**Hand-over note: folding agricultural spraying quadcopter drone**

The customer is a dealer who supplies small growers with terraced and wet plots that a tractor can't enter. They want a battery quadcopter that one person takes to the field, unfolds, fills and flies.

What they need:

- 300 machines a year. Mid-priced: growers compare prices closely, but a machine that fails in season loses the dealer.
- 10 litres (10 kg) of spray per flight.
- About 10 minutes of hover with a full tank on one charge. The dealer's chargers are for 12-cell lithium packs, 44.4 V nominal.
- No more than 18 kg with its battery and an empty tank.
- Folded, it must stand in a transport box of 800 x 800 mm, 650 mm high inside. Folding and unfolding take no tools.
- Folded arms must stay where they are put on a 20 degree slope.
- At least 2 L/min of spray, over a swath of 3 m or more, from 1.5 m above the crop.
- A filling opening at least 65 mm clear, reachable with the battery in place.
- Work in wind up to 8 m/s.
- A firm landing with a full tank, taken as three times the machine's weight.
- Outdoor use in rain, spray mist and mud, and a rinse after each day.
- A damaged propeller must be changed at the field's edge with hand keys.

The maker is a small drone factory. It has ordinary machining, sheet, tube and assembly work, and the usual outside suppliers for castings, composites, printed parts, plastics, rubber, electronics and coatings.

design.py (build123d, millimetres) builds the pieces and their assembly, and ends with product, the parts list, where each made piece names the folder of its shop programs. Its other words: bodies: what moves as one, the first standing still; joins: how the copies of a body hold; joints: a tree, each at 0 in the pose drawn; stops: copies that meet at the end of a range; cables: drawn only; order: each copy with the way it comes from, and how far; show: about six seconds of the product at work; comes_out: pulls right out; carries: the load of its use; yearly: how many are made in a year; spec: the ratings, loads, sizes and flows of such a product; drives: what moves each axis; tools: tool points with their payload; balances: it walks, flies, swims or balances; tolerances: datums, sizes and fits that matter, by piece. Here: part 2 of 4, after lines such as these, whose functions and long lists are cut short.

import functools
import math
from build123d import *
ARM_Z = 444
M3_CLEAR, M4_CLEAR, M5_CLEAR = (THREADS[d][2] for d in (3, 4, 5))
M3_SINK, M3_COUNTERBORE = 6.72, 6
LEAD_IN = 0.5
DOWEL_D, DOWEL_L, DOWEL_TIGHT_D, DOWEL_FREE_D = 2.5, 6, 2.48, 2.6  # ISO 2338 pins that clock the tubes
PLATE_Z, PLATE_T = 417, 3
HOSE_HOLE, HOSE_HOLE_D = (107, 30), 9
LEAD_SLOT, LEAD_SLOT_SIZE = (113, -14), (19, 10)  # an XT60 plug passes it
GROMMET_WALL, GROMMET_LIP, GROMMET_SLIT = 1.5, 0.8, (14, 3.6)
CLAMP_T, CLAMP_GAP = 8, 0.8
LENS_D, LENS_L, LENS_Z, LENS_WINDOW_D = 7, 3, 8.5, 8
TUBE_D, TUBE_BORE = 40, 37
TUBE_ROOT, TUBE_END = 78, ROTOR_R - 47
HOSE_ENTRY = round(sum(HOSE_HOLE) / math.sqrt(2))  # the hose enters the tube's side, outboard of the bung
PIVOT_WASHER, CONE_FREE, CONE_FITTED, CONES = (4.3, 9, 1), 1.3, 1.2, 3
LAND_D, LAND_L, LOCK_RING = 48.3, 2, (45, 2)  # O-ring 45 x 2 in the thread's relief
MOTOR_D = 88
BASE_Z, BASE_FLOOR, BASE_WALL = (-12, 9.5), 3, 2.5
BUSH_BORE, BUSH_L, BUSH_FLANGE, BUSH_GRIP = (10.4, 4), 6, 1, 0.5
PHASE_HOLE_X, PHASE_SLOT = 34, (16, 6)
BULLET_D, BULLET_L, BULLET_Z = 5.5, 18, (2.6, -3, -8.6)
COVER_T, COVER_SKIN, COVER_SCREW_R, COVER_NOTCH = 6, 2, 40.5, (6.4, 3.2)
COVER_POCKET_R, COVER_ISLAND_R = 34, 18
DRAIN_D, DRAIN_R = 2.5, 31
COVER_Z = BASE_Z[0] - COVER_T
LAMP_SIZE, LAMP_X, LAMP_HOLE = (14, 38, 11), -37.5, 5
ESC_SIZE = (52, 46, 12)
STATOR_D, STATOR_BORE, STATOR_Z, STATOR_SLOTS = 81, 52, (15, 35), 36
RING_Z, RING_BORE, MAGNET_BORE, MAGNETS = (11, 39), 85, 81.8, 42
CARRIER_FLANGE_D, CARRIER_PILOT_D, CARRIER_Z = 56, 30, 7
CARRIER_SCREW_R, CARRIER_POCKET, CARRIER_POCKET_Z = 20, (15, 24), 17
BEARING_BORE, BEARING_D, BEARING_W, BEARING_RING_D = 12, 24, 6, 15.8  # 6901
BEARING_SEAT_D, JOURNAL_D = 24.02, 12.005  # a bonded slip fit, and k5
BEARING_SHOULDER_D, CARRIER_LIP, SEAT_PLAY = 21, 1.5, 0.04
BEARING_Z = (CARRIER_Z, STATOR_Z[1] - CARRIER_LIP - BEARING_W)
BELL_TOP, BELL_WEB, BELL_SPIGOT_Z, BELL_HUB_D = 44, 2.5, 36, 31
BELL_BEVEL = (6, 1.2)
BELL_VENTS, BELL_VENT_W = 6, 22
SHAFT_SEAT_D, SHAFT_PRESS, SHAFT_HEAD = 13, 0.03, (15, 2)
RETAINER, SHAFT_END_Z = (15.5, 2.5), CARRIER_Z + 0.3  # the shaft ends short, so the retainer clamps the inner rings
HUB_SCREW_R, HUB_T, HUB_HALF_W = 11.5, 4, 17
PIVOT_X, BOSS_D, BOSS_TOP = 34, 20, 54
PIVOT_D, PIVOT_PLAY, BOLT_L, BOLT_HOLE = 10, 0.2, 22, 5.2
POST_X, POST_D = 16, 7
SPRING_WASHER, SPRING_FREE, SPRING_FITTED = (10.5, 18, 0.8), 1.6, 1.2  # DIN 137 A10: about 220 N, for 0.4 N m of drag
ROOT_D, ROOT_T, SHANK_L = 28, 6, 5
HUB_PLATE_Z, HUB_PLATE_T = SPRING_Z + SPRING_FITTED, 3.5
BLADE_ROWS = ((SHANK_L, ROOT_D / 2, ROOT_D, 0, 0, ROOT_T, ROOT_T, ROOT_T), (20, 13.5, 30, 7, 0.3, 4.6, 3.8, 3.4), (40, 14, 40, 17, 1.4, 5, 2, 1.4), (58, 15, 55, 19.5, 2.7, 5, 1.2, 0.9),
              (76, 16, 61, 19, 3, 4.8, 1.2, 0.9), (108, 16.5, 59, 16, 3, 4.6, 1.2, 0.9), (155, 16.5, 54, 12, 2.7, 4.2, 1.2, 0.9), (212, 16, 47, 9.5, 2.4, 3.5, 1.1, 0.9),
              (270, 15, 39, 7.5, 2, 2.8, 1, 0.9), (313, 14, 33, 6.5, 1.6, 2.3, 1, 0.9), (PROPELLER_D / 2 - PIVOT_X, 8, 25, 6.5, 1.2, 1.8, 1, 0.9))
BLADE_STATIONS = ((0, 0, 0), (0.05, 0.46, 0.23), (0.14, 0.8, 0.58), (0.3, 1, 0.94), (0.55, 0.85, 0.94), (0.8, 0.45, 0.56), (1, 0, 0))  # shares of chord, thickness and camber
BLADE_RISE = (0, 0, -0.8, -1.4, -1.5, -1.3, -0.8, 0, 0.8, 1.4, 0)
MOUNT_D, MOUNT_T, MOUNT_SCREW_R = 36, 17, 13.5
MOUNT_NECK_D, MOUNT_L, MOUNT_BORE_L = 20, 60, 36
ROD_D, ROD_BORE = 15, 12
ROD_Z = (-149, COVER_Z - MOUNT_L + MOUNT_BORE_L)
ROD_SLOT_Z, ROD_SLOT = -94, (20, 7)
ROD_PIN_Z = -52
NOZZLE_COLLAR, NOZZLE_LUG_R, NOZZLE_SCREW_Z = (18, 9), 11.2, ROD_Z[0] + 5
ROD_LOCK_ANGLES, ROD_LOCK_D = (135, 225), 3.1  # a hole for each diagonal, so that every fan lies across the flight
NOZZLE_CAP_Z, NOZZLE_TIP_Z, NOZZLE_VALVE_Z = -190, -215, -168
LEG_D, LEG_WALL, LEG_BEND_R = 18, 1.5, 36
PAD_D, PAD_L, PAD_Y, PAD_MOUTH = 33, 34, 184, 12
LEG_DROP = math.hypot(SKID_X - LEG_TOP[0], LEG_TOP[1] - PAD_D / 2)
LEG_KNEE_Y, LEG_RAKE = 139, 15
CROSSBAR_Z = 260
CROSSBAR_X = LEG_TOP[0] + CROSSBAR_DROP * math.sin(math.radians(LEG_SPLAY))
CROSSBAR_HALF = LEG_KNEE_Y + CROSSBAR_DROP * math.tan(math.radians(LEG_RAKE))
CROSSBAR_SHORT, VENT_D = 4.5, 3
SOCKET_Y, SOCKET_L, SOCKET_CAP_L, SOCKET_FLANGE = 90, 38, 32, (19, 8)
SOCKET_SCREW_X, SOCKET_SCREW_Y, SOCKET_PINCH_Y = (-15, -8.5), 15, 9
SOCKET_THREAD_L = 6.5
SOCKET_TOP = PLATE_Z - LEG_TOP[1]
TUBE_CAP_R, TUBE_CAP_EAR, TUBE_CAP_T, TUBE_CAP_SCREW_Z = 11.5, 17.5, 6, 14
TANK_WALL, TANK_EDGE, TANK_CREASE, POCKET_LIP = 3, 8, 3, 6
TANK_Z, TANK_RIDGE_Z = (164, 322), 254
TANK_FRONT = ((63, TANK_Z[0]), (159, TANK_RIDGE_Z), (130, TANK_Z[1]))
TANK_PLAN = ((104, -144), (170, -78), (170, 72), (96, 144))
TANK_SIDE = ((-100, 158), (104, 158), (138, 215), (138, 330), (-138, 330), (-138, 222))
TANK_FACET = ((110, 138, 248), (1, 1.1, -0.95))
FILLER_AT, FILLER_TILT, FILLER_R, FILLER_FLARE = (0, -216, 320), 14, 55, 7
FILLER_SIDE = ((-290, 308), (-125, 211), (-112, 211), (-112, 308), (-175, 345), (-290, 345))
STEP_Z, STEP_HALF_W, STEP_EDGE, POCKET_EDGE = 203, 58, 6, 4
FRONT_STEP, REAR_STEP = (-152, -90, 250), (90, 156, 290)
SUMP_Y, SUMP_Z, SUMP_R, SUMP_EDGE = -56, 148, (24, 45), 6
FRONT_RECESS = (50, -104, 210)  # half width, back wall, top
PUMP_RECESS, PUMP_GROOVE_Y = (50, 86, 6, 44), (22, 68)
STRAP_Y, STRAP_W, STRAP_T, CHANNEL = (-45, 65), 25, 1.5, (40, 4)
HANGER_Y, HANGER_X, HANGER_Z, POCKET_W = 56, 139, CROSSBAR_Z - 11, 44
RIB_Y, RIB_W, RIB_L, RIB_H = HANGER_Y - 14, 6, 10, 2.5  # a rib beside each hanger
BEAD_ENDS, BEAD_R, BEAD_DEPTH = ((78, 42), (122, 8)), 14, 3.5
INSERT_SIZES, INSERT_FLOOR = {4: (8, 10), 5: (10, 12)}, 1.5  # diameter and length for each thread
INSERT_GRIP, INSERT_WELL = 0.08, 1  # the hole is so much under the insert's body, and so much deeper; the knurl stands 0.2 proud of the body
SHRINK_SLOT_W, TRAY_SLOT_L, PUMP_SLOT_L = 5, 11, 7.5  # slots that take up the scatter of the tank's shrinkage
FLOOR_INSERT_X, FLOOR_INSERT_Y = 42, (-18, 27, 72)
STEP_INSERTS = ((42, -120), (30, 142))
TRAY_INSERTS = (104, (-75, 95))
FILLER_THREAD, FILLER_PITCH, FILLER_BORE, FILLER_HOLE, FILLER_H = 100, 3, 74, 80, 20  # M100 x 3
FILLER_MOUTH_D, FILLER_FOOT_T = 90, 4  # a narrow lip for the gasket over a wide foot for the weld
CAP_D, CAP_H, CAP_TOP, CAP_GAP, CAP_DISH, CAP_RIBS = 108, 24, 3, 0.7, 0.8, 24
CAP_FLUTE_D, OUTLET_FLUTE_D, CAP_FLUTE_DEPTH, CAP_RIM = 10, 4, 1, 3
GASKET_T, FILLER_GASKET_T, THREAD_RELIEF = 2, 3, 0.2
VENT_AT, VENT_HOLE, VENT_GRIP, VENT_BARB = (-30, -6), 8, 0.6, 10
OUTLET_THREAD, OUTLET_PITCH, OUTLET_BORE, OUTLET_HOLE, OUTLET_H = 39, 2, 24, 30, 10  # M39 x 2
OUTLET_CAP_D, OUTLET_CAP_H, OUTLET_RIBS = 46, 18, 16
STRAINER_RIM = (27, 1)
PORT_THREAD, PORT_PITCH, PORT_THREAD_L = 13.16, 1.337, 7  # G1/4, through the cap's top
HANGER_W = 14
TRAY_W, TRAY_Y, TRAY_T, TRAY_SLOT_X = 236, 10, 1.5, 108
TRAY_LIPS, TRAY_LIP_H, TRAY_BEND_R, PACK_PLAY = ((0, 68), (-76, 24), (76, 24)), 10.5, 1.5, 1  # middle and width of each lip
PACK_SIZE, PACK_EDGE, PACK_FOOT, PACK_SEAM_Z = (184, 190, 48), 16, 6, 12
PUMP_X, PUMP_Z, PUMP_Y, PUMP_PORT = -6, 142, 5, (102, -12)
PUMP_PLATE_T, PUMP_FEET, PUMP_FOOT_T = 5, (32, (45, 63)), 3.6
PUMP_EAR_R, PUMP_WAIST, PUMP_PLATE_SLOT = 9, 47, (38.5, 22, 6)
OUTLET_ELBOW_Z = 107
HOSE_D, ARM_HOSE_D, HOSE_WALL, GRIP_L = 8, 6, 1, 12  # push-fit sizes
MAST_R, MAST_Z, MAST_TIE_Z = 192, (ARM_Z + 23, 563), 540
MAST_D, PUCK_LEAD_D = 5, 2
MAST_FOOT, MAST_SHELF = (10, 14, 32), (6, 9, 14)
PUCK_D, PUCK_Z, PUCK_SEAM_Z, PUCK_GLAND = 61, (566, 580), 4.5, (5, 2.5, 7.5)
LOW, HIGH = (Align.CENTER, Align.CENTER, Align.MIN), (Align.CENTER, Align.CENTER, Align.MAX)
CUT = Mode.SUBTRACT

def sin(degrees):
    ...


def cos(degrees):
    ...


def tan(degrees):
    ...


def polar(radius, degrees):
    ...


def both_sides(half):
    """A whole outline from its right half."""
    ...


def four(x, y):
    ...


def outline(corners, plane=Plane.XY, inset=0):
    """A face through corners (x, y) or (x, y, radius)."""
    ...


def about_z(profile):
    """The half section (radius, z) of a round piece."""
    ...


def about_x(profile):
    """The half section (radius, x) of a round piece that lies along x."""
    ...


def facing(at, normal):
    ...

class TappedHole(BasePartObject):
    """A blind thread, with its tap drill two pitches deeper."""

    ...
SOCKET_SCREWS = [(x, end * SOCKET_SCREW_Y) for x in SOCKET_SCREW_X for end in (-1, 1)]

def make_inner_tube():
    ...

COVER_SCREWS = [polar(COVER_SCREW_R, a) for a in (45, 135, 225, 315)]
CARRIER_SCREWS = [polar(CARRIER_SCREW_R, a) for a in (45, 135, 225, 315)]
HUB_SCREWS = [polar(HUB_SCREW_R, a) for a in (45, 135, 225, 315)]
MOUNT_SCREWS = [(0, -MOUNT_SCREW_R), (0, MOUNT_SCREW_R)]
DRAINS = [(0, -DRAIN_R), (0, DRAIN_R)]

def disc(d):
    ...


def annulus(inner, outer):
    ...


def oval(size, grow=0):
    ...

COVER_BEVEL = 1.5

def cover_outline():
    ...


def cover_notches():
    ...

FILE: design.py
def make_pod_cover():
    with BuildPart() as cover:
        extrude(cover_outline(), COVER_T)
        chamfer(cover.edges().group_by(Axis.Z)[0], COVER_BEVEL)
        extrude(Pos(0, 0, COVER_SKIN) * annulus(COVER_ISLAND_R, COVER_POCKET_R), COVER_T, mode=CUT)
        extrude(cover_notches(), COVER_NOTCH[1], mode=CUT)
        with Locations(*COVER_SCREWS):
            Hole(M3_CLEAR / 2)
        with Locations(*MOUNT_SCREWS):
            Hole(3 / 2)
        with Locations((LAMP_X, 0)):
            Hole(LAMP_HOLE / 2)
        with Locations(*DRAINS):
            Hole(DRAIN_D / 2)
    return cover.part


LIP_Z = BEARING_Z[1] + BEARING_W
CARRIER_FOOT = [((CARRIER_PILOT_D - SEAT_PLAY) / 2 - LEAD_IN, CARRIER_Z), ((CARRIER_PILOT_D - SEAT_PLAY) / 2, CARRIER_Z + LEAD_IN),
                ((CARRIER_PILOT_D - SEAT_PLAY) / 2, BASE_Z[1]), (CARRIER_FLANGE_D / 2, BASE_Z[1])]
CARRIER_SEAT = [((STATOR_BORE - SEAT_PLAY) / 2 - LEAD_IN, STATOR_Z[1]), ((STATOR_BORE - SEAT_PLAY) / 2, STATOR_Z[1] - LEAD_IN),
                ((STATOR_BORE - SEAT_PLAY) / 2, STATOR_Z[0]), (CARRIER_FLANGE_D / 2, STATOR_Z[0])]
CARRIER_BORE = [(BEARING_SEAT_D / 2 + LEAD_IN, CARRIER_Z), (BEARING_SEAT_D / 2, CARRIER_Z + LEAD_IN), (BEARING_SEAT_D / 2, LIP_Z), (BEARING_SHOULDER_D / 2, LIP_Z), (BEARING_SHOULDER_D / 2, STATOR_Z[1])]


def make_stator_carrier():
    with BuildPart() as carrier:
        revolve(about_z([*CARRIER_FOOT, *CARRIER_SEAT[::-1], *CARRIER_BORE[::-1]]), Axis.Z)
        extrude(Pos(0, 0, CARRIER_POCKET_Z) * annulus(*CARRIER_POCKET), STATOR_Z[1], mode=CUT)
        with Locations(*CARRIER_SCREWS):
            Hole(3 / 2)
    return carrier.part


SPACER_L, SPACER_D = BEARING_Z[1] - BEARING_Z[0] - BEARING_W, BEARING_D - 0.15


def make_bearing_spacer():
    with BuildPart() as spacer:
        Cylinder(SPACER_D / 2, SPACER_L, align=LOW)
        Hole(BEARING_SHOULDER_D / 2)
    return spacer.part


INNER_SPACER_BORE, GUIDE_D, GUIDE_T = BEARING_BORE + 0.2, BEARING_SHOULDER_D - 0.4, 2
INNER_SPACER = [(RETAINER[0] / 2, SPACER_L), (RETAINER[0] / 2, 2 * GUIDE_T), (GUIDE_D / 2, 2 * GUIDE_T), (GUIDE_D / 2, GUIDE_T), (RETAINER[0] / 2, GUIDE_T), (RETAINER[0] / 2, 0)]


def make_inner_spacer():  # its collar centres it until the shaft goes in
    with BuildPart() as spacer:
        revolve(about_z([*INNER_SPACER, (INNER_SPACER_BORE / 2, 0), (INNER_SPACER_BORE / 2, SPACER_L)]), Axis.Z)
    return spacer.part


BELL_UNDER = [(BEARING_RING_D / 2, LIP_Z), (BEARING_RING_D / 2, BELL_SPIGOT_Z), ((RING_BORE - SEAT_PLAY) / 2 - LEAD_IN, BELL_SPIGOT_Z),
              ((RING_BORE - SEAT_PLAY) / 2, BELL_SPIGOT_Z + LEAD_IN), ((RING_BORE - SEAT_PLAY) / 2, RING_Z[1]), (MOTOR_D / 2, RING_Z[1])]
BELL_RIM = [(MOTOR_D / 2 - BELL_BEVEL[0], BELL_TOP), (MOTOR_D / 2, BELL_TOP - BELL_BEVEL[1])]
BELL_BORE = [(SHAFT_SEAT_D / 2 + LEAD_IN, BELL_TOP), (SHAFT_SEAT_D / 2, BELL_TOP - LEAD_IN), (SHAFT_SEAT_D / 2, LIP_Z)]


def bell_vents():
    """The room over the windings, and its outlets at the rim."""
    with BuildSketch() as sketch:
        Circle(STATOR_D / 2)
        with PolarLocations(MOTOR_D / 2, BELL_VENTS):
            Rectangle(24, BELL_VENT_W)
        Circle(BELL_HUB_D / 2, mode=CUT)
    return sketch.face()


def make_motor_bell():
    with BuildPart() as bell:
        revolve(about_z([*BELL_UNDER, *BELL_RIM[::-1], *BELL_BORE]), Axis.Z)
        extrude(Pos(0, 0, BELL_SPIGOT_Z) * bell_vents(), BELL_TOP - BELL_WEB - BELL_SPIGOT_Z, mode=CUT)
        with Locations(*HUB_SCREWS):
            Hole(3 / 2)
    return bell.part


SHAFT_STEP_Z, SHAFT_THREAD_L = LIP_Z + 0.5, 9


def shaft_profile(stock=0):
    journal, seat = JOURNAL_D / 2 + stock, (SHAFT_SEAT_D + SHAFT_PRESS) / 2 + stock
    return [(journal - LEAD_IN, SHAFT_END_Z), (journal, SHAFT_END_Z + LEAD_IN), (journal, SHAFT_STEP_Z), (seat, SHAFT_STEP_Z + 1), (seat, BELL_TOP),
            (SHAFT_HEAD[0] / 2, BELL_TOP), (SHAFT_HEAD[0] / 2, BELL_TOP + SHAFT_HEAD[1])]


def make_motor_shaft():
    with BuildPart() as shaft:
        revolve(about_z([(0, SHAFT_END_Z), *shaft_profile(), (0, BELL_TOP + SHAFT_HEAD[1])]), Axis.Z)
        with Locations(facing((0, 0, SHAFT_END_Z), (0, 0, -1))):
            TappedHole(4, SHAFT_THREAD_L)
    return shaft.part


def make_shaft_retainer():
    with BuildPart() as retainer:
        Cylinder(RETAINER[0] / 2, RETAINER[1], align=LOW)
        Hole(M4_CLEAR / 2)
    return retainer.part


# ================================================================ Propeller

def belt(near, far, distance):
    """The outline round a circle of radius near at the origin and one of radius far at x = distance."""
    lean = math.degrees(math.acos((near - far) / distance))
    a, b = polar(near, lean), Vector(distance, 0) + Vector(*polar(far, lean))
    with BuildSketch() as sketch:
        with BuildLine():
            ThreePointArc(a, (-near, 0), (a[0], -a[1]))
            Line((a[0], -a[1]), (b.X, -b.Y))
            ThreePointArc((b.X, -b.Y), (distance + far, 0), b)
            Line(b, a)
        make_face()
    return sketch.face()


def hub_outline():
    with BuildSketch() as sketch:
        with PolarLocations(0, 2):
            add(belt(HUB_HALF_W, BOSS_D / 2, PIVOT_X))
    return sketch.face()


def hub_bosses():
    with BuildSketch() as sketch:
        with PolarLocations(POST_X, 2):
            add(belt(POST_D / 2 + 1, BOSS_D / 2, PIVOT_X - POST_X))
    return sketch.sketch


PIVOTS, POSTS = [(PIVOT_X, 0), (-PIVOT_X, 0)], [(POST_X, 0), (-POST_X, 0)]


def hub_pillars():
    """The blades' journals and the stop posts, all of one height."""
    with BuildSketch() as sketch:
        with Locations(*PIVOTS):
            Circle(PIVOT_D / 2)
        with Locations(*POSTS):
            Circle(POST_D / 2)
    return sketch.sketch


def make_propeller_hub():
    with BuildPart() as hub:
        extrude(Pos(0, 0, BELL_TOP) * hub_outline(), HUB_T)
        extrude(Pos(0, 0, BELL_TOP + HUB_T) * hub_bosses(), BOSS_TOP - BELL_TOP - HUB_T)
        extrude(Pos(0, 0, BOSS_TOP) * hub_pillars(), HUB_PLATE_Z - BOSS_TOP)
        chamfer(hub.edges().group_by(Axis.Z)[-1], LEAD_IN)
        with Locations(*[(*p, HUB_PLATE_Z) for p in POSTS]):
            TappedHole(3, 6)
        # The thread lies under the journal, which the bolt thus holds in compression.
        with Locations(*[(*p, HUB_PLATE_Z) for p in PIVOTS]):
            CounterBoreHole(5 / 2, BOLT_HOLE / 2, HUB_PLATE_Z - BOSS_TOP)
        with Locations((0, 0, BELL_TOP)):
            Hole(SHAFT_HEAD[0] / 2 + 0.05)
        with Locations(*[(*p, BELL_TOP) for p in HUB_SCREWS]):
            Hole(M3_CLEAR / 2)
    return hub.part


HUB_EYE_D = 10


def make_hub_plate():
    with BuildPart() as plate:
        extrude(hub_outline(), HUB_PLATE_T)
        Hole(HUB_EYE_D / 2)
        with Locations(*PIVOTS):
            Hole(BOLT_HOLE / 2)
        with Locations(*POSTS):
            Hole(M3_CLEAR / 2)
        # The hub's screws pass, so a propeller is changed as a unit.
        with Locations(*HUB_SCREWS):
            Hole(M3_COUNTERBORE / 2)
    return plate.part


def blade_mean_line(row, rise):
    """One row of the anticlockwise blade, from its leading to its trailing edge."""
    x, lead, chord, pitch, camber = row[:5]
    return [Vector(x, y, rise + y * tan(pitch) + camber * arched) for s, _, arched in BLADE_STATIONS for y in [lead - s * chord * cos(pitch)]]


def blade_curve(points):
    return Edge.make_spline(points, parameters=[s for s, _, _ in BLADE_STATIONS])


def blade_section(row, rise):
    thickness, nose, tail = row[5:]
    bulge = max(thickness - 0.7 * nose - 0.3 * tail, 0)
    halves = [Vector(0, 0, nose + (tail - nose) * s + bulge * full) / 2 for s, full, _ in BLADE_STATIONS]
    upper, lower = (blade_curve([point + half * way for point, half in zip(blade_mean_line(row, rise), halves)]) for way in (1, -1))
    return Face(Wire([upper, Edge.make_line(upper @ 1, lower @ 1), lower, Edge.make_line(lower @ 0, upper @ 0)]))


@functools.cache
def make_ccw_blade():
    with BuildPart() as blade:
        loft([blade_section(row, rise) for row, rise in zip(BLADE_ROWS, BLADE_RISE)])
        Cylinder(ROOT_D / 2, ROOT_T)
        Box(SHANK_L, ROOT_D, ROOT_T, align=(Align.MIN, Align.CENTER, Align.CENTER))
        Hole((PIVOT_D + PIVOT_PLAY) / 2)
    return blade.part


def make_cw_blade():
    with BuildPart() as blade:
        add(make_ccw_blade())
        mirror(about=Plane.XZ, mode=Mode.REPLACE)
    return blade.part


# ================================================================ Nozzle drop

MOUNT_OUTSIDE = [(MOUNT_NECK_D / 2 - LEAD_IN, -MOUNT_L), (MOUNT_NECK_D / 2, LEAD_IN - MOUNT_L), (MOUNT_NECK_D / 2, -MOUNT_T), (MOUNT_D / 2 - 1.5, -MOUNT_T), (MOUNT_D / 2 - 1, LEAD_IN - MOUNT_T), (MOUNT_D / 2, 0)]
MOUNT_INSIDE = [(ROD_D / 2 + 0.1 + LEAD_IN, -MOUNT_L), (ROD_D / 2 + 0.1, LEAD_IN - MOUNT_L), (ROD_D / 2 + 0.1, MOUNT_BORE_L - MOUNT_L), (ROD_BORE / 2, MOUNT_BORE_L - MOUNT_L), (ROD_BORE / 2, 0)]


def make_rod_mount():
    with BuildPart() as mount:
        revolve(about_z([*MOUNT_OUTSIDE, *MOUNT_INSIDE[::-1]]), Axis.Z)
        with Locations(*MOUNT_SCREWS):
            Hole(M3_CLEAR / 2)
        with Locations(facing((0, 0, ROD_PIN_Z - COVER_Z), (0, 1, 0))):
            Hole(DOWEL_FREE_D / 2)
    return mount.part


def rod_slot():
    with BuildSketch(Plane.YZ) as slot:
        with Locations((0, ROD_SLOT_Z)):
            SlotOverall(*ROD_SLOT, rotation=90)
    return slot.sketch.face()


def make_drop_rod():
    with BuildPart() as rod:
        extrude(Pos(0, 0, ROD_Z[0]) * annulus(ROD_BORE / 2, ROD_D / 2), ROD_Z[1] - ROD_Z[0])
        extrude(rod_slot(), ROD_D, dir=(-1, 0, 0), mode=CUT)
        with Locations(facing((0, 0, ROD_PIN_Z), (0, 1, 0))):
            Hole(DOWEL_FREE_D / 2)
        with Locations(*[facing((*polar(ROD_D / 2, a), NOZZLE_SCREW_Z), (*polar(1, a), 0)) for a in ROD_LOCK_ANGLES]):
            Hole(ROD_LOCK_D / 2, 3)
    return rod.part


# ================================================================ Landing gear; in a leg frame x runs fore and aft, and y down the slope

LEG_STUB_END = SOCKET_Y - SOCKET_L / 2
LEG_HEEL_X = LEG_KNEE_Y + LEG_DROP * tan(LEG_RAKE)
LEG_CORNERS = [(LEG_STUB_END, 0), (LEG_KNEE_Y, 0), (LEG_HEEL_X, LEG_DROP), (-LEG_HEEL_X, LEG_DROP), (-LEG_KNEE_Y, 0), (-LEG_STUB_END, 0)]


def make_leg_tube():
    with BuildPart() as leg:
        with BuildLine() as path:
            FilletPolyline(*LEG_CORNERS, radius=LEG_BEND_R)
        sweep(Plane.YZ.offset(LEG_STUB_END) * annulus(LEG_D / 2 - LEG_WALL, LEG_D / 2), path.wire())
        chamfer([end.outer_wire().edge() for end in leg.faces().filter_by(GeomType.PLANE)], LEAD_IN)
    return leg.part


def make_crossbar():
    with BuildPart() as bar:
        extrude(Plane.YZ * annulus(LEG_D / 2 - LEG_WALL, LEG_D / 2), CROSSBAR_HALF + LEG_D, both=True)
        for end in (1, -1):
            split(bisect_by=Plane((end * (CROSSBAR_HALF - CROSSBAR_SHORT), 0, 0), z_dir=(-end * cos(LEG_RAKE), sin(LEG_RAKE), 0)))
            with Locations(facing((end * CROSSBAR_HALF, 0, 0), (end * sin(LEG_RAKE), cos(LEG_RAKE), 0))):
                Cylinder(LEG_D / 2, 3 * LEG_D, mode=CUT)
        with Locations(facing((0, LEG_D / 2, 0), (0, 1, 0))):
            Hole(VENT_D / 2, 4)  # vents the weld
    return bar.part


TUBE_CAP_SCREWS = (-TUBE_CAP_SCREW_Z, TUBE_CAP_SCREW_Z)
SOCKET_PINCH = [(y, z) for y in (-SOCKET_PINCH_Y, SOCKET_PINCH_Y) for z in TUBE_CAP_SCREWS]


def leg_socket_outline():
    (reach, flange), gap, back = SOCKET_FLANGE, -CLAMP_GAP / 2, -TUBE_CAP_R - 0.5
    with BuildSketch() as sketch:
        add(outline([(gap, -TUBE_CAP_EAR, 0), (back, -TUBE_CAP_EAR, 5), (back, SOCKET_TOP - flange, 5.5), (-reach, SOCKET_TOP - flange, 0), (-reach, SOCKET_TOP, 0), (gap, SOCKET_TOP, 0)]))
        Circle(LEG_D / 2, mode=CUT)
    return Plane.XZ * sketch.face()


def make_leg_socket():
    with BuildPart() as socket:
        extrude(leg_socket_outline(), SOCKET_L / 2, both=True)
        with Locations(*[(*p, SOCKET_TOP) for p in SOCKET_SCREWS]):
            TappedHole(3, SOCKET_THREAD_L - 0.5)
        with Locations(*[facing((-CLAMP_GAP / 2, *p), (1, 0, 0)) for p in SOCKET_PINCH]):
            TappedHole(3, SOCKET_THREAD_L)
    return socket.part


def tube_cap_outline():
    with BuildSketch() as sketch:
        Circle(TUBE_CAP_R)
        Rectangle(2 * TUBE_CAP_T, 2 * TUBE_CAP_EAR)
        fillet([v for v in sketch.vertices() if 1 < abs(v.Y) < TUBE_CAP_R], 3.1)
        Circle(LEG_D / 2, mode=CUT)
        split(bisect_by=Plane.YZ.offset(CLAMP_GAP / 2))
    return Plane.XZ * sketch.face()


def tube_cap(length, screws):
    """The outer half of a clamp round a leg's tube."""
    with BuildPart() as cap:
        extrude(tube_cap_outline(), length / 2, both=True)
        with Locations(*[facing((0, *p), (1, 0, 0)) for p in screws]):
            Hole(M3_CLEAR / 2)
    return cap.part


def make_socket_cap():
    return tube_cap(SOCKET_CAP_L, SOCKET_PINCH)


def make_skid_pad():
    with BuildPart() as pad:
        Cylinder(PAD_D / 2, PAD_L, rotation=(0, 90, 0))
        fillet(pad.edges().filter_by(GeomType.CIRCLE), 4)
        Cylinder(LEG_D / 2, PAD_L, rotation=(0, 90, 0), mode=CUT)
        Box(PAD_L, PAD_D, PAD_MOUTH, align=(Align.CENTER, Align.MAX, Align.CENTER), mode=CUT)
    return pad.part


HANGER_REACH = CROSSBAR_X - HANGER_X
HANGER_SCREWS = [(0, z) for z in TUBE_CAP_SCREWS]


def hanger_outline():
    tab, end, gap = HANGER_Z - CROSSBAR_Z, -HANGER_REACH - HANGER_W / 2, -CLAMP_GAP / 2
    with BuildSketch() as sketch:
        add(outline([(gap, -TUBE_CAP_EAR, 0), (end, -TUBE_CAP_EAR, 0), (end, tab, 0), (-TUBE_CAP_R, tab, 2.2), (-TUBE_CAP_R, 5, 6), (-7, 11, 2.2), (-7, TUBE_CAP_EAR, 0), (gap, TUBE_CAP_EAR, 0)]))
        Circle(LEG_D / 2, mode=CUT)
    return Plane.XZ * sketch.face()


def hanger_plan():
    with BuildSketch() as sketch:
        with Locations((-HANGER_REACH / 2, 0)):
            SlotCenterToCenter(HANGER_REACH, HANGER_W)
    return sketch.face()


def make_tank_hanger():
    with BuildPart() as hanger:
        extrude(hanger_outline(), HANGER_W / 2, both=True)
        extrude(hanger_plan(), TUBE_CAP_EAR, both=True, mode=Mode.INTERSECT)
        with Locations((-HANGER_REACH, 0)):
            Hole(M5_CLEAR / 2)
        with Locations(*[facing((-CLAMP_GAP / 2, *p), (1, 0, 0)) for p in HANGER_SCREWS]):
            TappedHole(3, 7)
    return hanger.part


def make_hanger_cap():
    return tube_cap(HANGER_W, HANGER_SCREWS)


# ================================================================ Tank

FILLER = Plane(FILLER_AT, x_dir=(1, 0, 0), z_dir=(0, -sin(FILLER_TILT), cos(FILLER_TILT)))
SUMP = Plane((0, SUMP_Y, SUMP_Z), x_dir=(1, 0, 0), z_dir=(0, 0, -1))
HANGER_INSERTS = [facing((*p, HANGER_Z), (0, 0, -1)) for p in four(HANGER_X, HANGER_Y)]
PUMP_INSERTS = [facing((x, y, TANK_Z[0]), (0, 0, -1)) for y in FLOOR_INSERT_Y[1:] for x in (FLOOR_INSERT_X, -FLOOR_INSERT_X)]
TOP_INSERTS = [Pos(x, y, TANK_Z[1]) for y in TRAY_INSERTS[1] for x in (TRAY_INSERTS[0], -TRAY_INSERTS[0])]
SPARE_INSERTS = [facing((side * x, y, z), (0, 0, -1)) for x, y, z in [(FLOOR_INSERT_X, FLOOR_INSERT_Y[0], TANK_Z[0]), *[(*p, STEP_Z) for p in STEP_INSERTS]] for side in (1, -1)]
INSERTS = {4: TOP_INSERTS + PUMP_INSERTS + SPARE_INSERTS, 5: HANGER_INSERTS}


def tank_hull(inset):
    point, normal = TANK_FACET
    with BuildPart() as hull:
        extrude(outline(both_sides(TANK_FRONT), Plane.XZ, TANK_EDGE), 200, both=True)
        extrude(outline(both_sides(TANK_PLAN), Plane.XY, TANK_EDGE), 400, both=True, mode=Mode.INTERSECT)
        extrude(outline(TANK_SIDE, Plane.YZ, TANK_EDGE), 200, both=True, mode=Mode.INTERSECT)
        for sx, sy in four(1, 1):
            split(bisect_by=Plane((sx * point[0], sy * point[1], point[2]), z_dir=(-sx * normal[0], -sy * normal[1], -normal[2])).offset(TANK_EDGE))
        offset(amount=TANK_EDGE - inset)
    return hull.part


def tank_snout(inset):
    flare_length = 150
    with BuildPart() as snout:
        extrude(FILLER.offset(-inset) * Rot(0, 0, 90) * belt(FILLER_R - inset, FILLER_R - inset + flare_length * sin(FILLER_FLARE), flare_length), -150)
        extrude(outline(FILLER_SIDE, Plane.YZ, inset), 100, both=True, mode=Mode.INTERSECT)
        fillet([e for e in snout.edges() if abs(e.tangent_at(0.5).dot(FILLER.z_dir)) < 0.9999], TANK_EDGE - inset)
    return snout.part


def soft_box(low, high, edge, grow=0):
    """A box between two corners with all its edges rounded, grown by so much on each side."""
    with BuildPart() as box:
        with Locations((Vector(low) + Vector(high)) / 2):
            Box(*[b - a + 2 * grow for a, b in zip(low, high)])
        fillet(box.edges(), edge + grow)
    return box.part


def tank_groove(ends, normal, grow):
    """A round stiffening groove between two points of a wall."""
    out = Vector(normal).normalized() * (BEAD_R - BEAD_DEPTH)
    a, b = (Vector(end) + out for end in ends)
    with BuildPart() as groove:
        with BuildSketch(Plane((a + b) / 2, x_dir=b - a, z_dir=(b - a).cross(out))):
            SlotCenterToCenter((b - a).length, 2 * (BEAD_R + grow))
            Rectangle(200, 50, align=(Align.CENTER, Align.MIN), mode=CUT)
        revolve(axis=Axis(a, b - a))
    return groove.part


def tank_bead(side, grow):
    """The groove in the sloping floor."""
    (x0, z0), (x1, z1) = TANK_FRONT[:2]
    return tank_groove([(side * x, y, z0 + (x - x0) * (z1 - z0) / (x1 - x0)) for x, y in BEAD_ENDS], (side * (z1 - z0), 0, x0 - x1), grow)


def tank_sump(inset):
    (foot, root), top = SUMP_R, TANK_Z[0] + 10
    slope = (root - foot) / (top - SUMP_Z)
    shift = inset * tan(45 - math.degrees(math.atan(slope)) / 2)
    with BuildPart() as sump:
        revolve(about_z([(0, SUMP_Z + inset), (foot - shift, SUMP_Z + inset, SUMP_EDGE - inset), (root - shift, top + inset), (0, top + inset)]), Axis.Z)
    return Pos(0, SUMP_Y, 0) * sump.part


@functools.cache
def tank_skin(inset):
    """The tank's outer body; with its wall as inset, the room inside."""
    bottom, top = TANK_Z
    (width, length, depth, middle), (half, back, ceiling) = PUMP_RECESS, FRONT_RECESS
    steps = [soft_box((-STEP_HALF_W, y0, STEP_Z), (STEP_HALF_W, y1, z), STEP_EDGE, -inset) for y0, y1, z in (FRONT_STEP, REAR_STEP)]
    hull, swellings = tank_hull(inset), [tank_snout(inset), *steps, tank_sump(inset)]
    hollows = [soft_box((-width / 2, middle - length / 2, bottom - 20), (width / 2, middle + length / 2, bottom + depth), POCKET_EDGE, inset),
               tank_groove([(0, y, bottom + depth) for y in PUMP_GROOVE_Y], (0, 0, -1), inset),
               *[soft_box((-200, y - CHANNEL[0] / 2, top - CHANNEL[1]), (200, y + CHANNEL[0] / 2, top + 30), 8, inset) for y in STRAP_Y],
               *[soft_box((x - 42, y - POCKET_W / 2, bottom), (x + 42, y + POCKET_W / 2, HANGER_Z), POCKET_EDGE, inset) for x, y in four(HANGER_X + 29, HANGER_Y)],
               *[tank_bead(side, inset) for side in (1, -1)]]
    with BuildPart() as skin:
        add(hull)
        add(soft_box((-half, -170, bottom - 20), (half, back, ceiling), POCKET_EDGE, inset), mode=CUT)
        fillet(skin.edges(Select.NEW), POCKET_LIP - inset)
        for swelling in swellings:
            add(swelling)
            fillet(skin.edges(Select.NEW), TANK_CREASE + inset)
        for hollow in hollows:
            add(hollow, mode=CUT)
            fillet(skin.edges(Select.NEW), POCKET_LIP - inset)
        # The wall wraps each insert's pin, so no thread reaches the liquid.
        for thread, places in INSERTS.items():
            with Locations(*places):
                add(insert_seat(thread, inset), mode=CUT)
        # The ribs are so narrow that they fill solid.
        if not inset:
            with Locations(*[(*p, HANGER_Z) for p in four(HANGER_X, RIB_Y)]):
                add(soft_box((-RIB_W / 2, -RIB_L / 2, -RIB_H), (RIB_W / 2, RIB_L / 2, RIB_W), RIB_H))
    return skin.part


def insert_seat(thread, grow):
    d, length = INSERT_SIZES[thread]
    r, depth = (d - INSERT_GRIP) / 2 + grow, length + INSERT_WELL + grow
    with BuildPart() as seat:
        revolve(about_z([(0, 1, 0), (r, 1, 0), (r, -depth, grow), (0, -depth, 0)]), Axis.Z)
    return seat.part


def make_tank():
    with BuildPart() as tank:
        add(tank_skin(0))
        add(tank_skin(TANK_WALL), mode=CUT)
        for place, d in ((FILLER, FILLER_HOLE), (SUMP, OUTLET_HOLE)):
            with Locations(place):
                Hole(d / 2, TANK_WALL + 2)
    return tank.part

def neck_profile(thread, bore, hole, height):
    """A spin-welded neck from its mouth: the chamfer, the thread, and the pilot that enters the tank's wall."""
    r, pilot = thread / 2, hole / 2 - 0.1
    return [(bore / 2, height), (r - 1.5, height), (r, height - 1.5), (r, 0), (pilot, 0), (pilot, -TANK_WALL), (bore / 2, -TANK_WALL)]


def make_filler_neck():  # a welded neck: the mould can't release it
    with BuildPart() as neck:
        revolve(about_z(neck_profile(FILLER_THREAD, FILLER_BORE, FILLER_HOLE, FILLER_H)), Axis.Z)
        with Locations((0, 0, FILLER_H)):
            Hole(FILLER_MOUTH_D / 2, FILLER_H - FILLER_FOOT_T)
    return neck.part


def make_outlet_neck():  # a welded neck: the mould can't form its thread
    with BuildPart() as neck:
        revolve(about_z(neck_profile(OUTLET_THREAD, OUTLET_BORE, OUTLET_HOLE, OUTLET_H)), Axis.Z)
        with Locations((0, 0, OUTLET_H)):
            Hole(STRAINER_RIM[0] / 2 + 0.1, STRAINER_RIM[1])
    return neck.part


FILLER_DEPTH, OUTLET_DEPTH = CAP_H - CAP_TOP, OUTLET_CAP_H - PORT_THREAD_L
FILLER_THREAD_L, OUTLET_THREAD_L = FILLER_DEPTH - 1.5 * FILLER_PITCH, OUTLET_DEPTH - 1.5 * OUTLET_PITCH


def threaded_bore(thread, length, depth):
    """A cap's thread and the relief behind it."""
    r = thread / 2
    return [(r, 0), (r, length), (r + THREAD_RELIEF, length), (r + THREAD_RELIEF, depth)]


def make_filler_cap(bore=threaded_bore(FILLER_THREAD, FILLER_THREAD_L, FILLER_DEPTH)):
    draft, r = CAP_H * tan(1), CAP_FLUTE_D / 2
    with BuildPart() as cap:
        revolve(about_z([(CAP_D / 2, 0), (CAP_D / 2 - draft, CAP_H, 2), (0, CAP_H), (0, FILLER_DEPTH), *bore[::-1]]), Axis.Z)
        with PolarLocations(CAP_D / 2 + r - CAP_FLUTE_DEPTH, CAP_RIBS), Locations((0, 0, CAP_RIM)):
            Cone(r, r + draft, CAP_H, align=LOW, mode=CUT)
        with Locations((0, 0, CAP_H)):
            Cylinder(CAP_D / 2 - 8, CAP_DISH, align=HIGH, mode=CUT)
        with Locations(VENT_AT):
            Hole(VENT_HOLE / 2)
    return cap.part


OUTLET_FLUTE_CIRCLE = (OUTLET_CAP_D + OUTLET_FLUTE_D) / 2 - CAP_FLUTE_DEPTH


def make_outlet_cap():
    r, top = OUTLET_CAP_D / 2, OUTLET_CAP_H
    with BuildPart() as cap:
        revolve(about_z([(r, 0), (r, top - 1), (r - 1, top), (0, top), (0, OUTLET_DEPTH), *threaded_bore(OUTLET_THREAD, OUTLET_THREAD_L, OUTLET_DEPTH)[::-1]]), Axis.Z)
        with PolarLocations(OUTLET_FLUTE_CIRCLE, OUTLET_RIBS), Locations((0, 0, CAP_RIM)):
            Cylinder(OUTLET_FLUTE_D / 2, top, align=LOW, mode=CUT)
        Hole(PORT_THREAD / 2)
    return cap.part


def make_filler_gasket():  # closed-cell nitrile sponge: about 60 N and 3 N m squeeze it
    with BuildPart() as gasket:
        extrude(annulus(FILLER_MOUTH_D / 2 - 2, FILLER_THREAD / 2 + THREAD_RELIEF), FILLER_GASKET_T)
    return gasket.part


def make_outlet_gasket():
    with BuildPart() as gasket:
        extrude(annulus(OUTLET_BORE / 2, OUTLET_THREAD / 2 - 1.5), GASKET_T)
    return gasket.part


def shrink_slots(inserts, length):
    """Slots over a pattern of inserts, each pointing at the pattern's middle."""
    middle = sum((p.position for p in inserts), Vector()) / len(inserts)
    with BuildSketch() as sketch:
        for place in inserts:
            out = place.position - middle
            with Locations((place.position.X, place.position.Y)):
                SlotOverall(length, SHRINK_SLOT_W, rotation=math.degrees(math.atan2(out.Y, out.X)))
    return sketch.sketch


TRAY_FLAT_HALF = PACK_SIZE[1] / 2 + PACK_PLAY - TRAY_BEND_R


def tray_floor():
    with BuildSketch() as sketch:
        with Locations((0, TRAY_Y)):
            RectangleRounded(TRAY_W, 2 * TRAY_FLAT_HALF, 6)
        with Locations(*[(x, y) for x in (-TRAY_SLOT_X, TRAY_SLOT_X) for y in STRAP_Y]):
            SlotOverall(STRAP_W + 6, 4, rotation=90, mode=CUT)
        for side in (1, -1):
            with Locations((side * 44, TRAY_Y)), GridLocations(0, 18, 1, 7):
                SlotOverall(70, 8, rotation=side * 30, mode=CUT)
        add(shrink_slots(TOP_INSERTS, TRAY_SLOT_L), mode=CUT)
    return sketch.face()


def tray_lip(end):
    """The section of a lip that is bent up at this end of the tray."""
    outer = TRAY_BEND_R + TRAY_T
    with BuildSketch() as sketch:
        with Locations((0, outer)):
            add(annulus(TRAY_BEND_R, outer))
        Rectangle(outer, outer, align=Align.MIN, mode=Mode.INTERSECT)
        with Locations((TRAY_BEND_R, outer)):
            Rectangle(TRAY_T, TRAY_LIP_H - outer, align=Align.MIN)
    return Plane((0, TRAY_Y + end * TRAY_FLAT_HALF, 0), x_dir=(0, end, 0), z_dir=(end, 0, 0)) * sketch.face()


def make_battery_tray():  # its lips stop the pack fore and aft
    with BuildPart() as tray:
        extrude(tray_floor(), TRAY_T)
        for end in (1, -1):
            for x, width in TRAY_LIPS:
                extrude(Pos(x, 0, 0) * tray_lip(end), width / 2, both=True)
    return tray.part


PUMP_SCREWS = [(PUMP_X + x, y) for x in (PUMP_FEET[0], -PUMP_FEET[0]) for y in PUMP_FEET[1]]


def pump_plate_outline():
    (front, back), (slot_x, *slot) = FLOOR_INSERT_Y[1:], PUMP_PLATE_SLOT
    with BuildSketch() as sketch:
        with Locations((0, (front + back) / 2)):
            Rectangle(2 * PUMP_WAIST, back - front)
            with GridLocations(0, back - front, 1, 2):
                SlotCenterToCenter(2 * FLOOR_INSERT_X, 2 * PUMP_EAR_R)
            fillet([v for v in sketch.vertices() if abs(abs(v.X) - PUMP_WAIST) < 0.01], 6)
            with Locations((slot_x, 0)):
                SlotOverall(*slot, rotation=90, mode=CUT)
        with Locations((PUMP_X, front + 7)):
            RectangleRounded(42, 58, 4, mode=CUT)
        add(shrink_slots(PUMP_INSERTS, PUMP_SLOT_L), mode=CUT)
    return sketch.face()


def make_pump_plate():
    with BuildPart() as plate:
        extrude(pump_plate_outline(), PUMP_PLATE_T)
        with Locations(*PUMP_SCREWS):
            Hole(3 / 2)
    return plate.part


# ================================================================ Antenna mast

def mast_foot_outline(shelf=False):
    _, width, top = MAST_FOOT
    with BuildSketch() as sketch:
        add(outline(both_sides([(width / 2, 10, 0), (width / 2, top, 3)])))
        if shelf:
            with Locations((0, MAST_SHELF[2])):
                Circle(MAST_SHELF[1], mode=Mode.INTERSECT)
        Circle(TUBE_D / 2, mode=CUT)
    return Plane.YZ * sketch.face()


def make_mast_foot():
    with BuildPart() as foot:
        extrude(mast_foot_outline(), MAST_FOOT[0] / 2, both=True)
        extrude(Pos(-MAST_FOOT[0] / 2, 0, 0) * mast_foot_outline(shelf=True), MAST_SHELF[0], dir=(-1, 0, 0))
        with Locations((0, 0, MAST_FOOT[2])):
            Hole(MAST_D / 2 + 0.05, MAST_FOOT[2] + ARM_Z - MAST_Z[0])
    return foot.part


def make_mast():
    with BuildPart() as mast:
        Cylinder(MAST_D / 2, MAST_Z[1] - MAST_Z[0], align=LOW)
    return mast.part


SEAT_OUTSIDE = [(MAST_D / 2 + 2, -17), (MAST_D / 2 + 2, -10), (7, -4), (17, -2), (17, 0)]


def make_puck_seat():
    with BuildPart() as seat:
        revolve(about_z([(0, SEAT_OUTSIDE[0][1]), *SEAT_OUTSIDE, (0, 0)]), Axis.Z)
        with Locations((0, 0, MAST_Z[1] - PUCK_Z[0])):
            Cylinder(MAST_D / 2 + 0.05, 20, align=HIGH, mode=CUT)
    return seat.part


# ================================================================ Bought parts

def screw(d, length, head, key):
    """A socket screw with this half section of its head; its shank points down."""
    top = head[-1][1]
    with BuildPart() as part:
        revolve(about_z([(0, -length), (d / 2 - 0.35, -length), (d / 2, 0.35 - length), *head, (0, top)]), Axis.Z)
        with BuildSketch(Plane.XY.offset(top)):
            RegularPolygon(key / 2, 6, major_radius=False)
        extrude(amount=-0.4 * d, mode=CUT)
    return part.part


def make_cap_screw(d, length):
    r, key = {3: (2.75, 2.5), 5: (4.25, 4)}[d]
    return screw(d, length, [(d / 2, 0), (r, 0), (r, 0.9 * d), (r - 0.1 * d, d)], key)


def make_button_screw(d, length):
    r, key = {3: (2.85, 2), 4: (3.8, 2.5), 5: (4.75, 3)}[d]
    return screw(d, length, [(d / 2, 0), (r, 0), (r, 0.08 * d), (0.8 * r, 0.33 * d), (0.45 * r, 0.55 * d)], key)


def make_sunk_screw(length):
    return screw(3, length, [(1.5, 1.5 - M3_SINK / 2), (M3_SINK / 2, 0)], 2)


def make_spring_washer():
    """A curved washer, drawn half way between its free and its fitted height."""
    (bore, d, thickness), height = SPRING_WASHER, (SPRING_FREE + SPRING_FITTED) / 2
    rise = height - thickness
    radius = (d ** 2 / 4 + rise ** 2) / (2 * rise)
    with BuildPart() as washer:
        extrude(annulus(bore / 2, d / 2), height, both=True)
        extrude(Plane.XZ.shift_origin((0, 0, height / 2 - thickness - radius)) * annulus(radius, radius + thickness), d, both=True, mode=Mode.INTERSECT)
    return washer.part


def make_cone_washer():
    """A conical spring washer at its fitted height, with its bore at the bottom."""
    bore, d, thickness = PIVOT_WASHER
    with BuildPart() as washer:
        revolve(about_z([(bore / 2, 0), (d / 2, CONE_FITTED - thickness), (d / 2, CONE_FITTED), (bore / 2, thickness)]), Axis.Z)
    return washer.part


def make_lock_ring():
    bore, cord = LOCK_RING
    with BuildPart() as ring:
        Torus((bore + cord) / 2, cord / 2)
    return ring.part


def make_ring(bore, d, height):
    with BuildPart() as ring:
        extrude(annulus(bore / 2, d / 2), height)
    return ring.part


def make_hose_grommet():
    with BuildPart() as grommet:
        Cylinder(HOSE_HOLE_D / 2, PLATE_T, align=LOW)
        with Locations((0, 0, -GROMMET_WALL), (0, 0, PLATE_T)):
            Cylinder(HOSE_HOLE_D / 2 + GROMMET_WALL, GROMMET_WALL, align=LOW)
        Hole(ARM_HOSE_D / 2)
    return grommet.part


def make_tube_grommet(bore=0):  # as it lies in the side of the tube; without a bore it is blind
    with BuildPart() as grommet:
        extrude(Plane.YZ * annulus(TUBE_BORE / 2 - GROMMET_WALL, TUBE_D / 2 + GROMMET_WALL), HOSE_HOLE_D, both=True)
        extrude(Plane.XZ * disc(HOSE_HOLE_D + 2 * GROMMET_WALL), -TUBE_D, mode=Mode.INTERSECT)
        add(Pos(TUBE_ROOT - HOSE_ENTRY, 0, 0) * make_inner_tube(), mode=CUT)
        if bore:
            extrude(Plane.XZ * disc(bore), -TUBE_D, mode=CUT)
    return grommet.part


def make_lead_grommet():
    with BuildPart() as grommet:
        extrude(oval(LEAD_SLOT_SIZE), PLATE_T)
        for z, lip in ((-GROMMET_WALL, GROMMET_LIP), (PLATE_T, GROMMET_WALL)):
            extrude(Pos(0, 0, z) * oval(LEAD_SLOT_SIZE, 2 * lip), GROMMET_WALL)
        extrude(oval(GROMMET_SLIT), 2 * PLATE_T, both=True, mode=CUT)
    return grommet.part


def make_lead_bush():
    with BuildPart() as bush:
        extrude(Plane.YZ * oval(LEAD_SLOT_SIZE, BUSH_GRIP), BUSH_L)
        extrude(Plane.YZ * oval(LEAD_SLOT_SIZE, 1.5), -BUSH_FLANGE)
        extrude(Plane.YZ * oval(BUSH_BORE), BUSH_L, both=True, mode=CUT)
    return bush.part


def make_lens_plug():  # bedded in clear sealant
    r = LENS_WINDOW_D / 2 - 0.05
    with BuildPart() as plug:
        revolve(about_z([(0, -2.2), (r, -2.2), (r, 0), (r + 1.5, 0), (r + 1.5, 1.5, 1), (0, 1.5)]), Axis.Z)
    return plug.part


def make_lock_nut():
    with BuildPart() as nut:
        with BuildSketch():
            RegularPolygon(5.5 / 2, 6, major_radius=False)
        extrude(amount=2.4)
        Cylinder(2.6, 4, align=LOW)
        Hole(3 / 2)
    return nut.part


def make_pin(d, length):
    with BuildPart() as pin:
        Cylinder(d / 2, length, align=LOW)
        chamfer(pin.edges().filter_by(GeomType.CIRCLE), d / 10)
    return pin.part


def make_insert(thread):
    d, length = INSERT_SIZES[thread]
    with BuildPart() as insert:
        Cylinder(d / 2, length, align=HIGH)
        Hole(thread / 2, length - INSERT_FLOOR)
    return insert.part


def make_bearing_outer():
    inside, shield = BEARING_RING_D / 2 + 0.05, BEARING_SHOULDER_D / 2 - 0.3
    with BuildPart() as ring:
        revolve(about_z([(inside, 0.3), (shield, 0.3), (shield, 0), (BEARING_D / 2, 0), (BEARING_D / 2, BEARING_W), (shield, BEARING_W), (shield, BEARING_W - 0.3), (inside, BEARING_W - 0.3)]), Axis.Z)
    return ring.part


def make_stator():
    bottom, top = STATOR_Z
    with BuildPart() as stator:
        with BuildSketch(Plane.XY.offset(bottom)):
            Circle(STATOR_D / 2)
            Circle(STATOR_BORE / 2, mode=CUT)
            with PolarLocations(STATOR_D / 2, STATOR_SLOTS):
                Rectangle(4, 1.6, mode=CUT)
        extrude(amount=top - bottom)
        revolve(about_z([(29.5, bottom - 3, 1.5), (38, bottom - 3, 1.5), (38, top + 3, 1.5), (29.5, top + 3, 1.5)]), Axis.Z)
    return stator.part


def make_magnet_ring():
    with BuildPart() as ring:
        extrude(Pos(0, 0, RING_Z[0]) * annulus(RING_BORE / 2, MOTOR_D / 2), RING_Z[1] - RING_Z[0])
        with BuildSketch(Plane.XY.offset(STATOR_Z[0])):
            with PolarLocations(MAGNET_BORE / 2, MAGNETS):
                Rectangle(2, 4.8, align=(Align.MIN, Align.CENTER))
        extrude(amount=STATOR_Z[1] - STATOR_Z[0])
    return ring.part


def make_speed_controller():
    length, width, height = ESC_SIZE
    with BuildPart() as esc:
        with BuildSketch():
            RectangleRounded(length, width, 6)
        extrude(amount=height)
        with Locations((-BULLET_L / 2, width / 2, 0)):
            Box(6, PHASE_HOLE_X + 3.5 - width / 2, BULLET_Z[0] + 3 - BASE_Z[0], align=(Align.MAX, Align.MIN, Align.MIN))
        with Locations((0, -width / 2 - 4, 6)):
            Cylinder(5, 26, rotation=(0, 90, 0))
    return esc.part


def make_phase_connector():
    with BuildPart() as pair:
        Cylinder(BULLET_D / 2, BULLET_L, rotation=(0, 90, 0))
        chamfer(pair.edges().filter_by(GeomType.CIRCLE).sort_by(Axis.X)[-1], 1)
    return pair.part


def make_pod_lamp():
    with BuildPart() as lamp:
        with BuildSketch():
            RectangleRounded(*LAMP_SIZE[:2], 4)
        extrude(amount=1.5 - LAMP_SIZE[2])
        fillet(lamp.edges().group_by(Axis.Z)[0], 2)
        with Locations((0, 0, -LAMP_SIZE[2])), GridLocations(0, 11, 1, 3):
            Cone(2, 3.5, 1.5, align=LOW)
        Cylinder(LAMP_HOLE / 2 - 0.1, COVER_T, align=LOW)
    return lamp.part


NOZZLE_INLET_Z = ROD_Z[0] + 15


def make_nozzle_body():
    top, spigot, foot = ROD_Z[0], ROD_BORE / 2 - 0.1, NOZZLE_CAP_Z - 12
    with BuildPart() as body:
        revolve(about_z([(0, NOZZLE_INLET_Z), (spigot, NOZZLE_INLET_Z), (spigot, top), (9.5, top), (9.5, top - 5), (8, top - 5), (8, foot), (0, foot)]), Axis.Z)
        with Locations(facing((0, 0, NOZZLE_SCREW_Z), (-1, 0, 0)) * Pos(0, 0, ROD_D / 2)):
            Cylinder(3.5, NOZZLE_LUG_R - ROD_D / 2, align=LOW)
        extrude(Pos(0, 0, top) * annulus(ROD_D / 2, NOZZLE_COLLAR[0] / 2), NOZZLE_COLLAR[1])
        extrude(Pos(0, 0, top) * annulus(spigot, ROD_D / 2 + 0.05), NOZZLE_COLLAR[1], mode=CUT)
        with Locations(facing((-NOZZLE_LUG_R, 0, NOZZLE_SCREW_Z), (-1, 0, 0))):
            Hole(3 / 2, NOZZLE_LUG_R - ROD_BORE / 2)
        with Locations(Plane.YZ.shift_origin((0, 0, NOZZLE_VALVE_Z))):
            Cylinder(7.5, 10, align=LOW)
        with BuildSketch(Plane.YZ.shift_origin((0, 0, NOZZLE_VALVE_Z)).offset(13)):
            Circle(16)
            with PolarLocations(18, 8):
                Circle(3.5, mode=CUT)
        extrude(amount=16)
        revolve(Pos(0, 0, NOZZLE_VALVE_Z) * about_x([(0, 7), (10, 7), (10, 30), (8.3, 31), (8.3, 40), (7, 41), (0, 41)]), Axis((0, 0, NOZZLE_VALVE_Z), (1, 0, 0)))
        Hole(4 / 2, 250)
        with Locations((0, 0, NOZZLE_INLET_Z)):
            Hole(ARM_HOSE_D / 2, GRIP_L)
    return body.part


def make_nozzle_cap():
    top = NOZZLE_CAP_Z
    with BuildPart() as cap:
        revolve(about_z([(0, top), (12, top), (12, top - 12), (10, top - 13), (10, top - 21), (9, top - 22), (0, top - 22)]), Axis.Z)
        with Locations((0, 0, top)):
            Box(29, 9, 12, align=HIGH)
            Box(4, 27, 20, align=HIGH)
            CounterBoreHole(12 / 2, 8, 14, 30)
    return cap.part


def make_nozzle_tip():
    seat = NOZZLE_CAP_Z - 12
    with BuildPart() as tip:
        revolve(about_z([(2, seat), (7.9, seat), (7.9, seat - 2), (5.95, seat - 2), (5.95, NOZZLE_TIP_Z), (0.5, NOZZLE_TIP_Z), (0.5, NOZZLE_TIP_Z + 3), (2, NOZZLE_TIP_Z + 4)]), Axis.Z)
        with Locations((0, 0, NOZZLE_TIP_Z)):
            Box(14, 1.6, 1.6, rotation=(45, 0, 0), mode=CUT)
    return tip.part


PORT_L, PORT_FLOOR, HOSE_BEND_R = 18, 8, 26
OUTLET_PORTS = [((1, 0, 0), HOSE_D)]
ELBOW_PORTS = [((-1, 0, 0), HOSE_D), ((0, 1, 0), HOSE_D)]
TEE_PORTS = [((1, 0, 0), HOSE_D), ((-1, 0, 0), HOSE_D), ((0, 1, 0), HOSE_D)]
SIDE_TEE_PORTS = [((0, 0, -1), HOSE_D), ((0, 1, 0), ARM_HOSE_D), ((0, -1, 0), ARM_HOSE_D)]
UNION_PORTS = [((1, 0, 0), ARM_HOSE_D), ((-1, 0, 0), ARM_HOSE_D)]


def port_profile(hose_d, hollow):
    """One leg of a push-fit fitting along z, or the way through it."""
    r, step, length = hose_d / 2, PORT_FLOOR, PORT_L
    return about_z([(0, 0), (r - 1, 0), (r - 1, step), (r, step), (r, length), (0, length)] if hollow else [(0, 0), (r + 2, 0), (r + 2, step - 1), (r + 3, step), (r + 3, length), (0, length)])


def make_fitting(ports):
    """A push-fit union, elbow or tee; ports are (direction, size of hose)."""
    d = max(size for _, size in ports)
    with BuildPart() as fitting:
        add(soft_box([-d / 2 - 2.5] * 3, [d / 2 + 2.5] * 3, 3))
        for hollow in (False, True):
            for way, size in ports:
                revolve(facing((0, 0, 0), way) * port_profile(size, hollow), Axis((0, 0, 0), way), mode=CUT if hollow else Mode.ADD)
        Box(d - 1.5, d - 1.5, d - 1.5, mode=CUT)
    return fitting.part


def bend_radii(corners, widest):
    """The radius at each corner of a run: the widest, or what its straights allow."""
    runs = [Vector(b) - Vector(a) for a, b in zip(corners, corners[1:])]
    halves = [0, *[tan(a.get_angle(b) / 2) for a, b in zip(runs, runs[1:])], 0]
    room = [run.length / max(a + b, 1e-6) for run, a, b in zip(runs, halves, halves[1:])]
    return [min(widest, a, b) for a, b in zip(room, room[1:])]


def make_hose(d, corners, widest):
    """A cut length of hose, as it lies when fitted."""
    with BuildPart() as hose:
        with BuildLine() as path:
            if len(corners) > 2:
                FilletPolyline(*corners, radius=[0.98 * r for r in bend_radii(corners, widest)])
            else:
                Line(*corners)
        sweep(facing(corners[0], Vector(corners[1]) - Vector(corners[0])) * annulus(d / 2 - HOSE_WALL, d / 2), path.wire())
    return hose.part


def make_release_ring(hose_d):
    with BuildPart() as ring:
        revolve(about_z([(hose_d / 2, 0), (hose_d / 2 + 1.5, 0), (hose_d / 2 + 1.5, 1), (hose_d / 2 + 3.2, 1), (hose_d / 2 + 3.2, 3), (hose_d / 2, 3)]), Axis.Z)
    return ring.part


PORT_Z = SUMP_Z - CAP_GAP - OUTLET_CAP_H


def make_outlet_elbow():
    top = PORT_Z - OUTLET_ELBOW_Z
    with BuildPart() as elbow:
        add(make_fitting(OUTLET_PORTS))
        Cylinder(6, top, align=LOW)
        with BuildSketch(Plane.XY.offset(top)):
            RegularPolygon(17 / 2, 6, major_radius=False)
        extrude(amount=-6)
        with Locations((0, 0, top)):
            Cylinder(PORT_THREAD / 2, PORT_THREAD_L, align=LOW)
        Cylinder(3, top + PORT_THREAD_L, align=LOW, mode=CUT)
        with Locations(Plane.YZ):
            Cylinder(3, PORT_L, align=LOW, mode=CUT)
    return elbow.part


def make_strainer():
    (rim, rim_t), r = STRAINER_RIM, OUTLET_BORE / 2 - 0.2
    with BuildPart() as strainer:
        revolve(about_z([(rim / 2, 0), (rim / 2, rim_t), (r, rim_t), (r, 11), (9, 34), (0, 34), (0, 33), (8, 33), (r - 1, 11), (r - 1, 0)]), Axis.Z)
        with Locations((0, 0, 22)), PolarLocations(0, 4, angular_range=180):
            Box(30, 3, 18, mode=CUT)
    return strainer.part


def make_cap_vent():
    stem, under = (VENT_HOLE + VENT_GRIP) / 2, CAP_DISH - CAP_TOP
    with BuildPart() as vent:
        revolve(about_z([(1, -8), (3, -8), (VENT_BARB / 2, under), (stem, under), (stem, 0), (12, 0), (12, 2), (8, 4.5), (1, 5)]), Axis.Z)
        with BuildSketch(Plane.XZ):
            with Locations((16, 6)):
                SlotOverall(15, 9, rotation=20)
                SlotOverall(10, 4.5, rotation=20, mode=CUT)
        extrude(amount=2, both=True)
    return vent.part


METER_L = 56


def screw_head(d):
    """The cross-recessed head of a screw that closes a bought unit."""
    with BuildPart() as head:
        revolve(about_z([(0, 0, 0), (d / 2, 0, 0), (d / 2, d / 3, d / 4), (0, d / 3, 0)]), Axis.Z)
        with Locations((0, 0, d / 3)), PolarLocations(0, 2, angular_range=180):
            Box(0.45 * d, d / 8, d / 5, align=HIGH, mode=CUT)
    return head.part


def make_flow_meter():
    with BuildPart() as meter:
        Cylinder(15, 18, rotation=(0, 90, 0))
        extrude(Plane.YZ.offset(7.5) * annulus(14.5, 16), 0.5, mode=CUT)
        with Locations(Plane.YZ), PolarLocations(17, 4, start_angle=45):
            Cylinder(4, 20)
            with Locations(Pos(0, 0, -10) * DOWN):
                add(screw_head(5))
        Cylinder(7, METER_L, rotation=(90, 0, 0))
        Cylinder(3, METER_L, rotation=(90, 0, 0), mode=CUT)
        with Locations(*[facing((0, end * METER_L / 2, 0), (0, end, 0)) for end in (1, -1)]):
            Hole(HOSE_D / 2, GRIP_L)
    return meter.part


PUMP_TOP = TANK_Z[0] - PUMP_PLATE_T - PUMP_Z
PUMP_PORT_X = (42, -44)


def pump_rotor_profile(play=0, air_gap=0):
    shaft, magnet = 3 + play, 20 + air_gap
    return [(0, 0), (shaft, 0), (shaft, 10 - air_gap), (magnet, 10 - air_gap), (magnet, 44 + air_gap), (shaft, 44 + air_gap), (shaft, 66 + play), (0, 66 + play)]


def along_y(profile):
    return outline([(r, PUMP_Y + y, *edge) for r, y, *edge in profile])
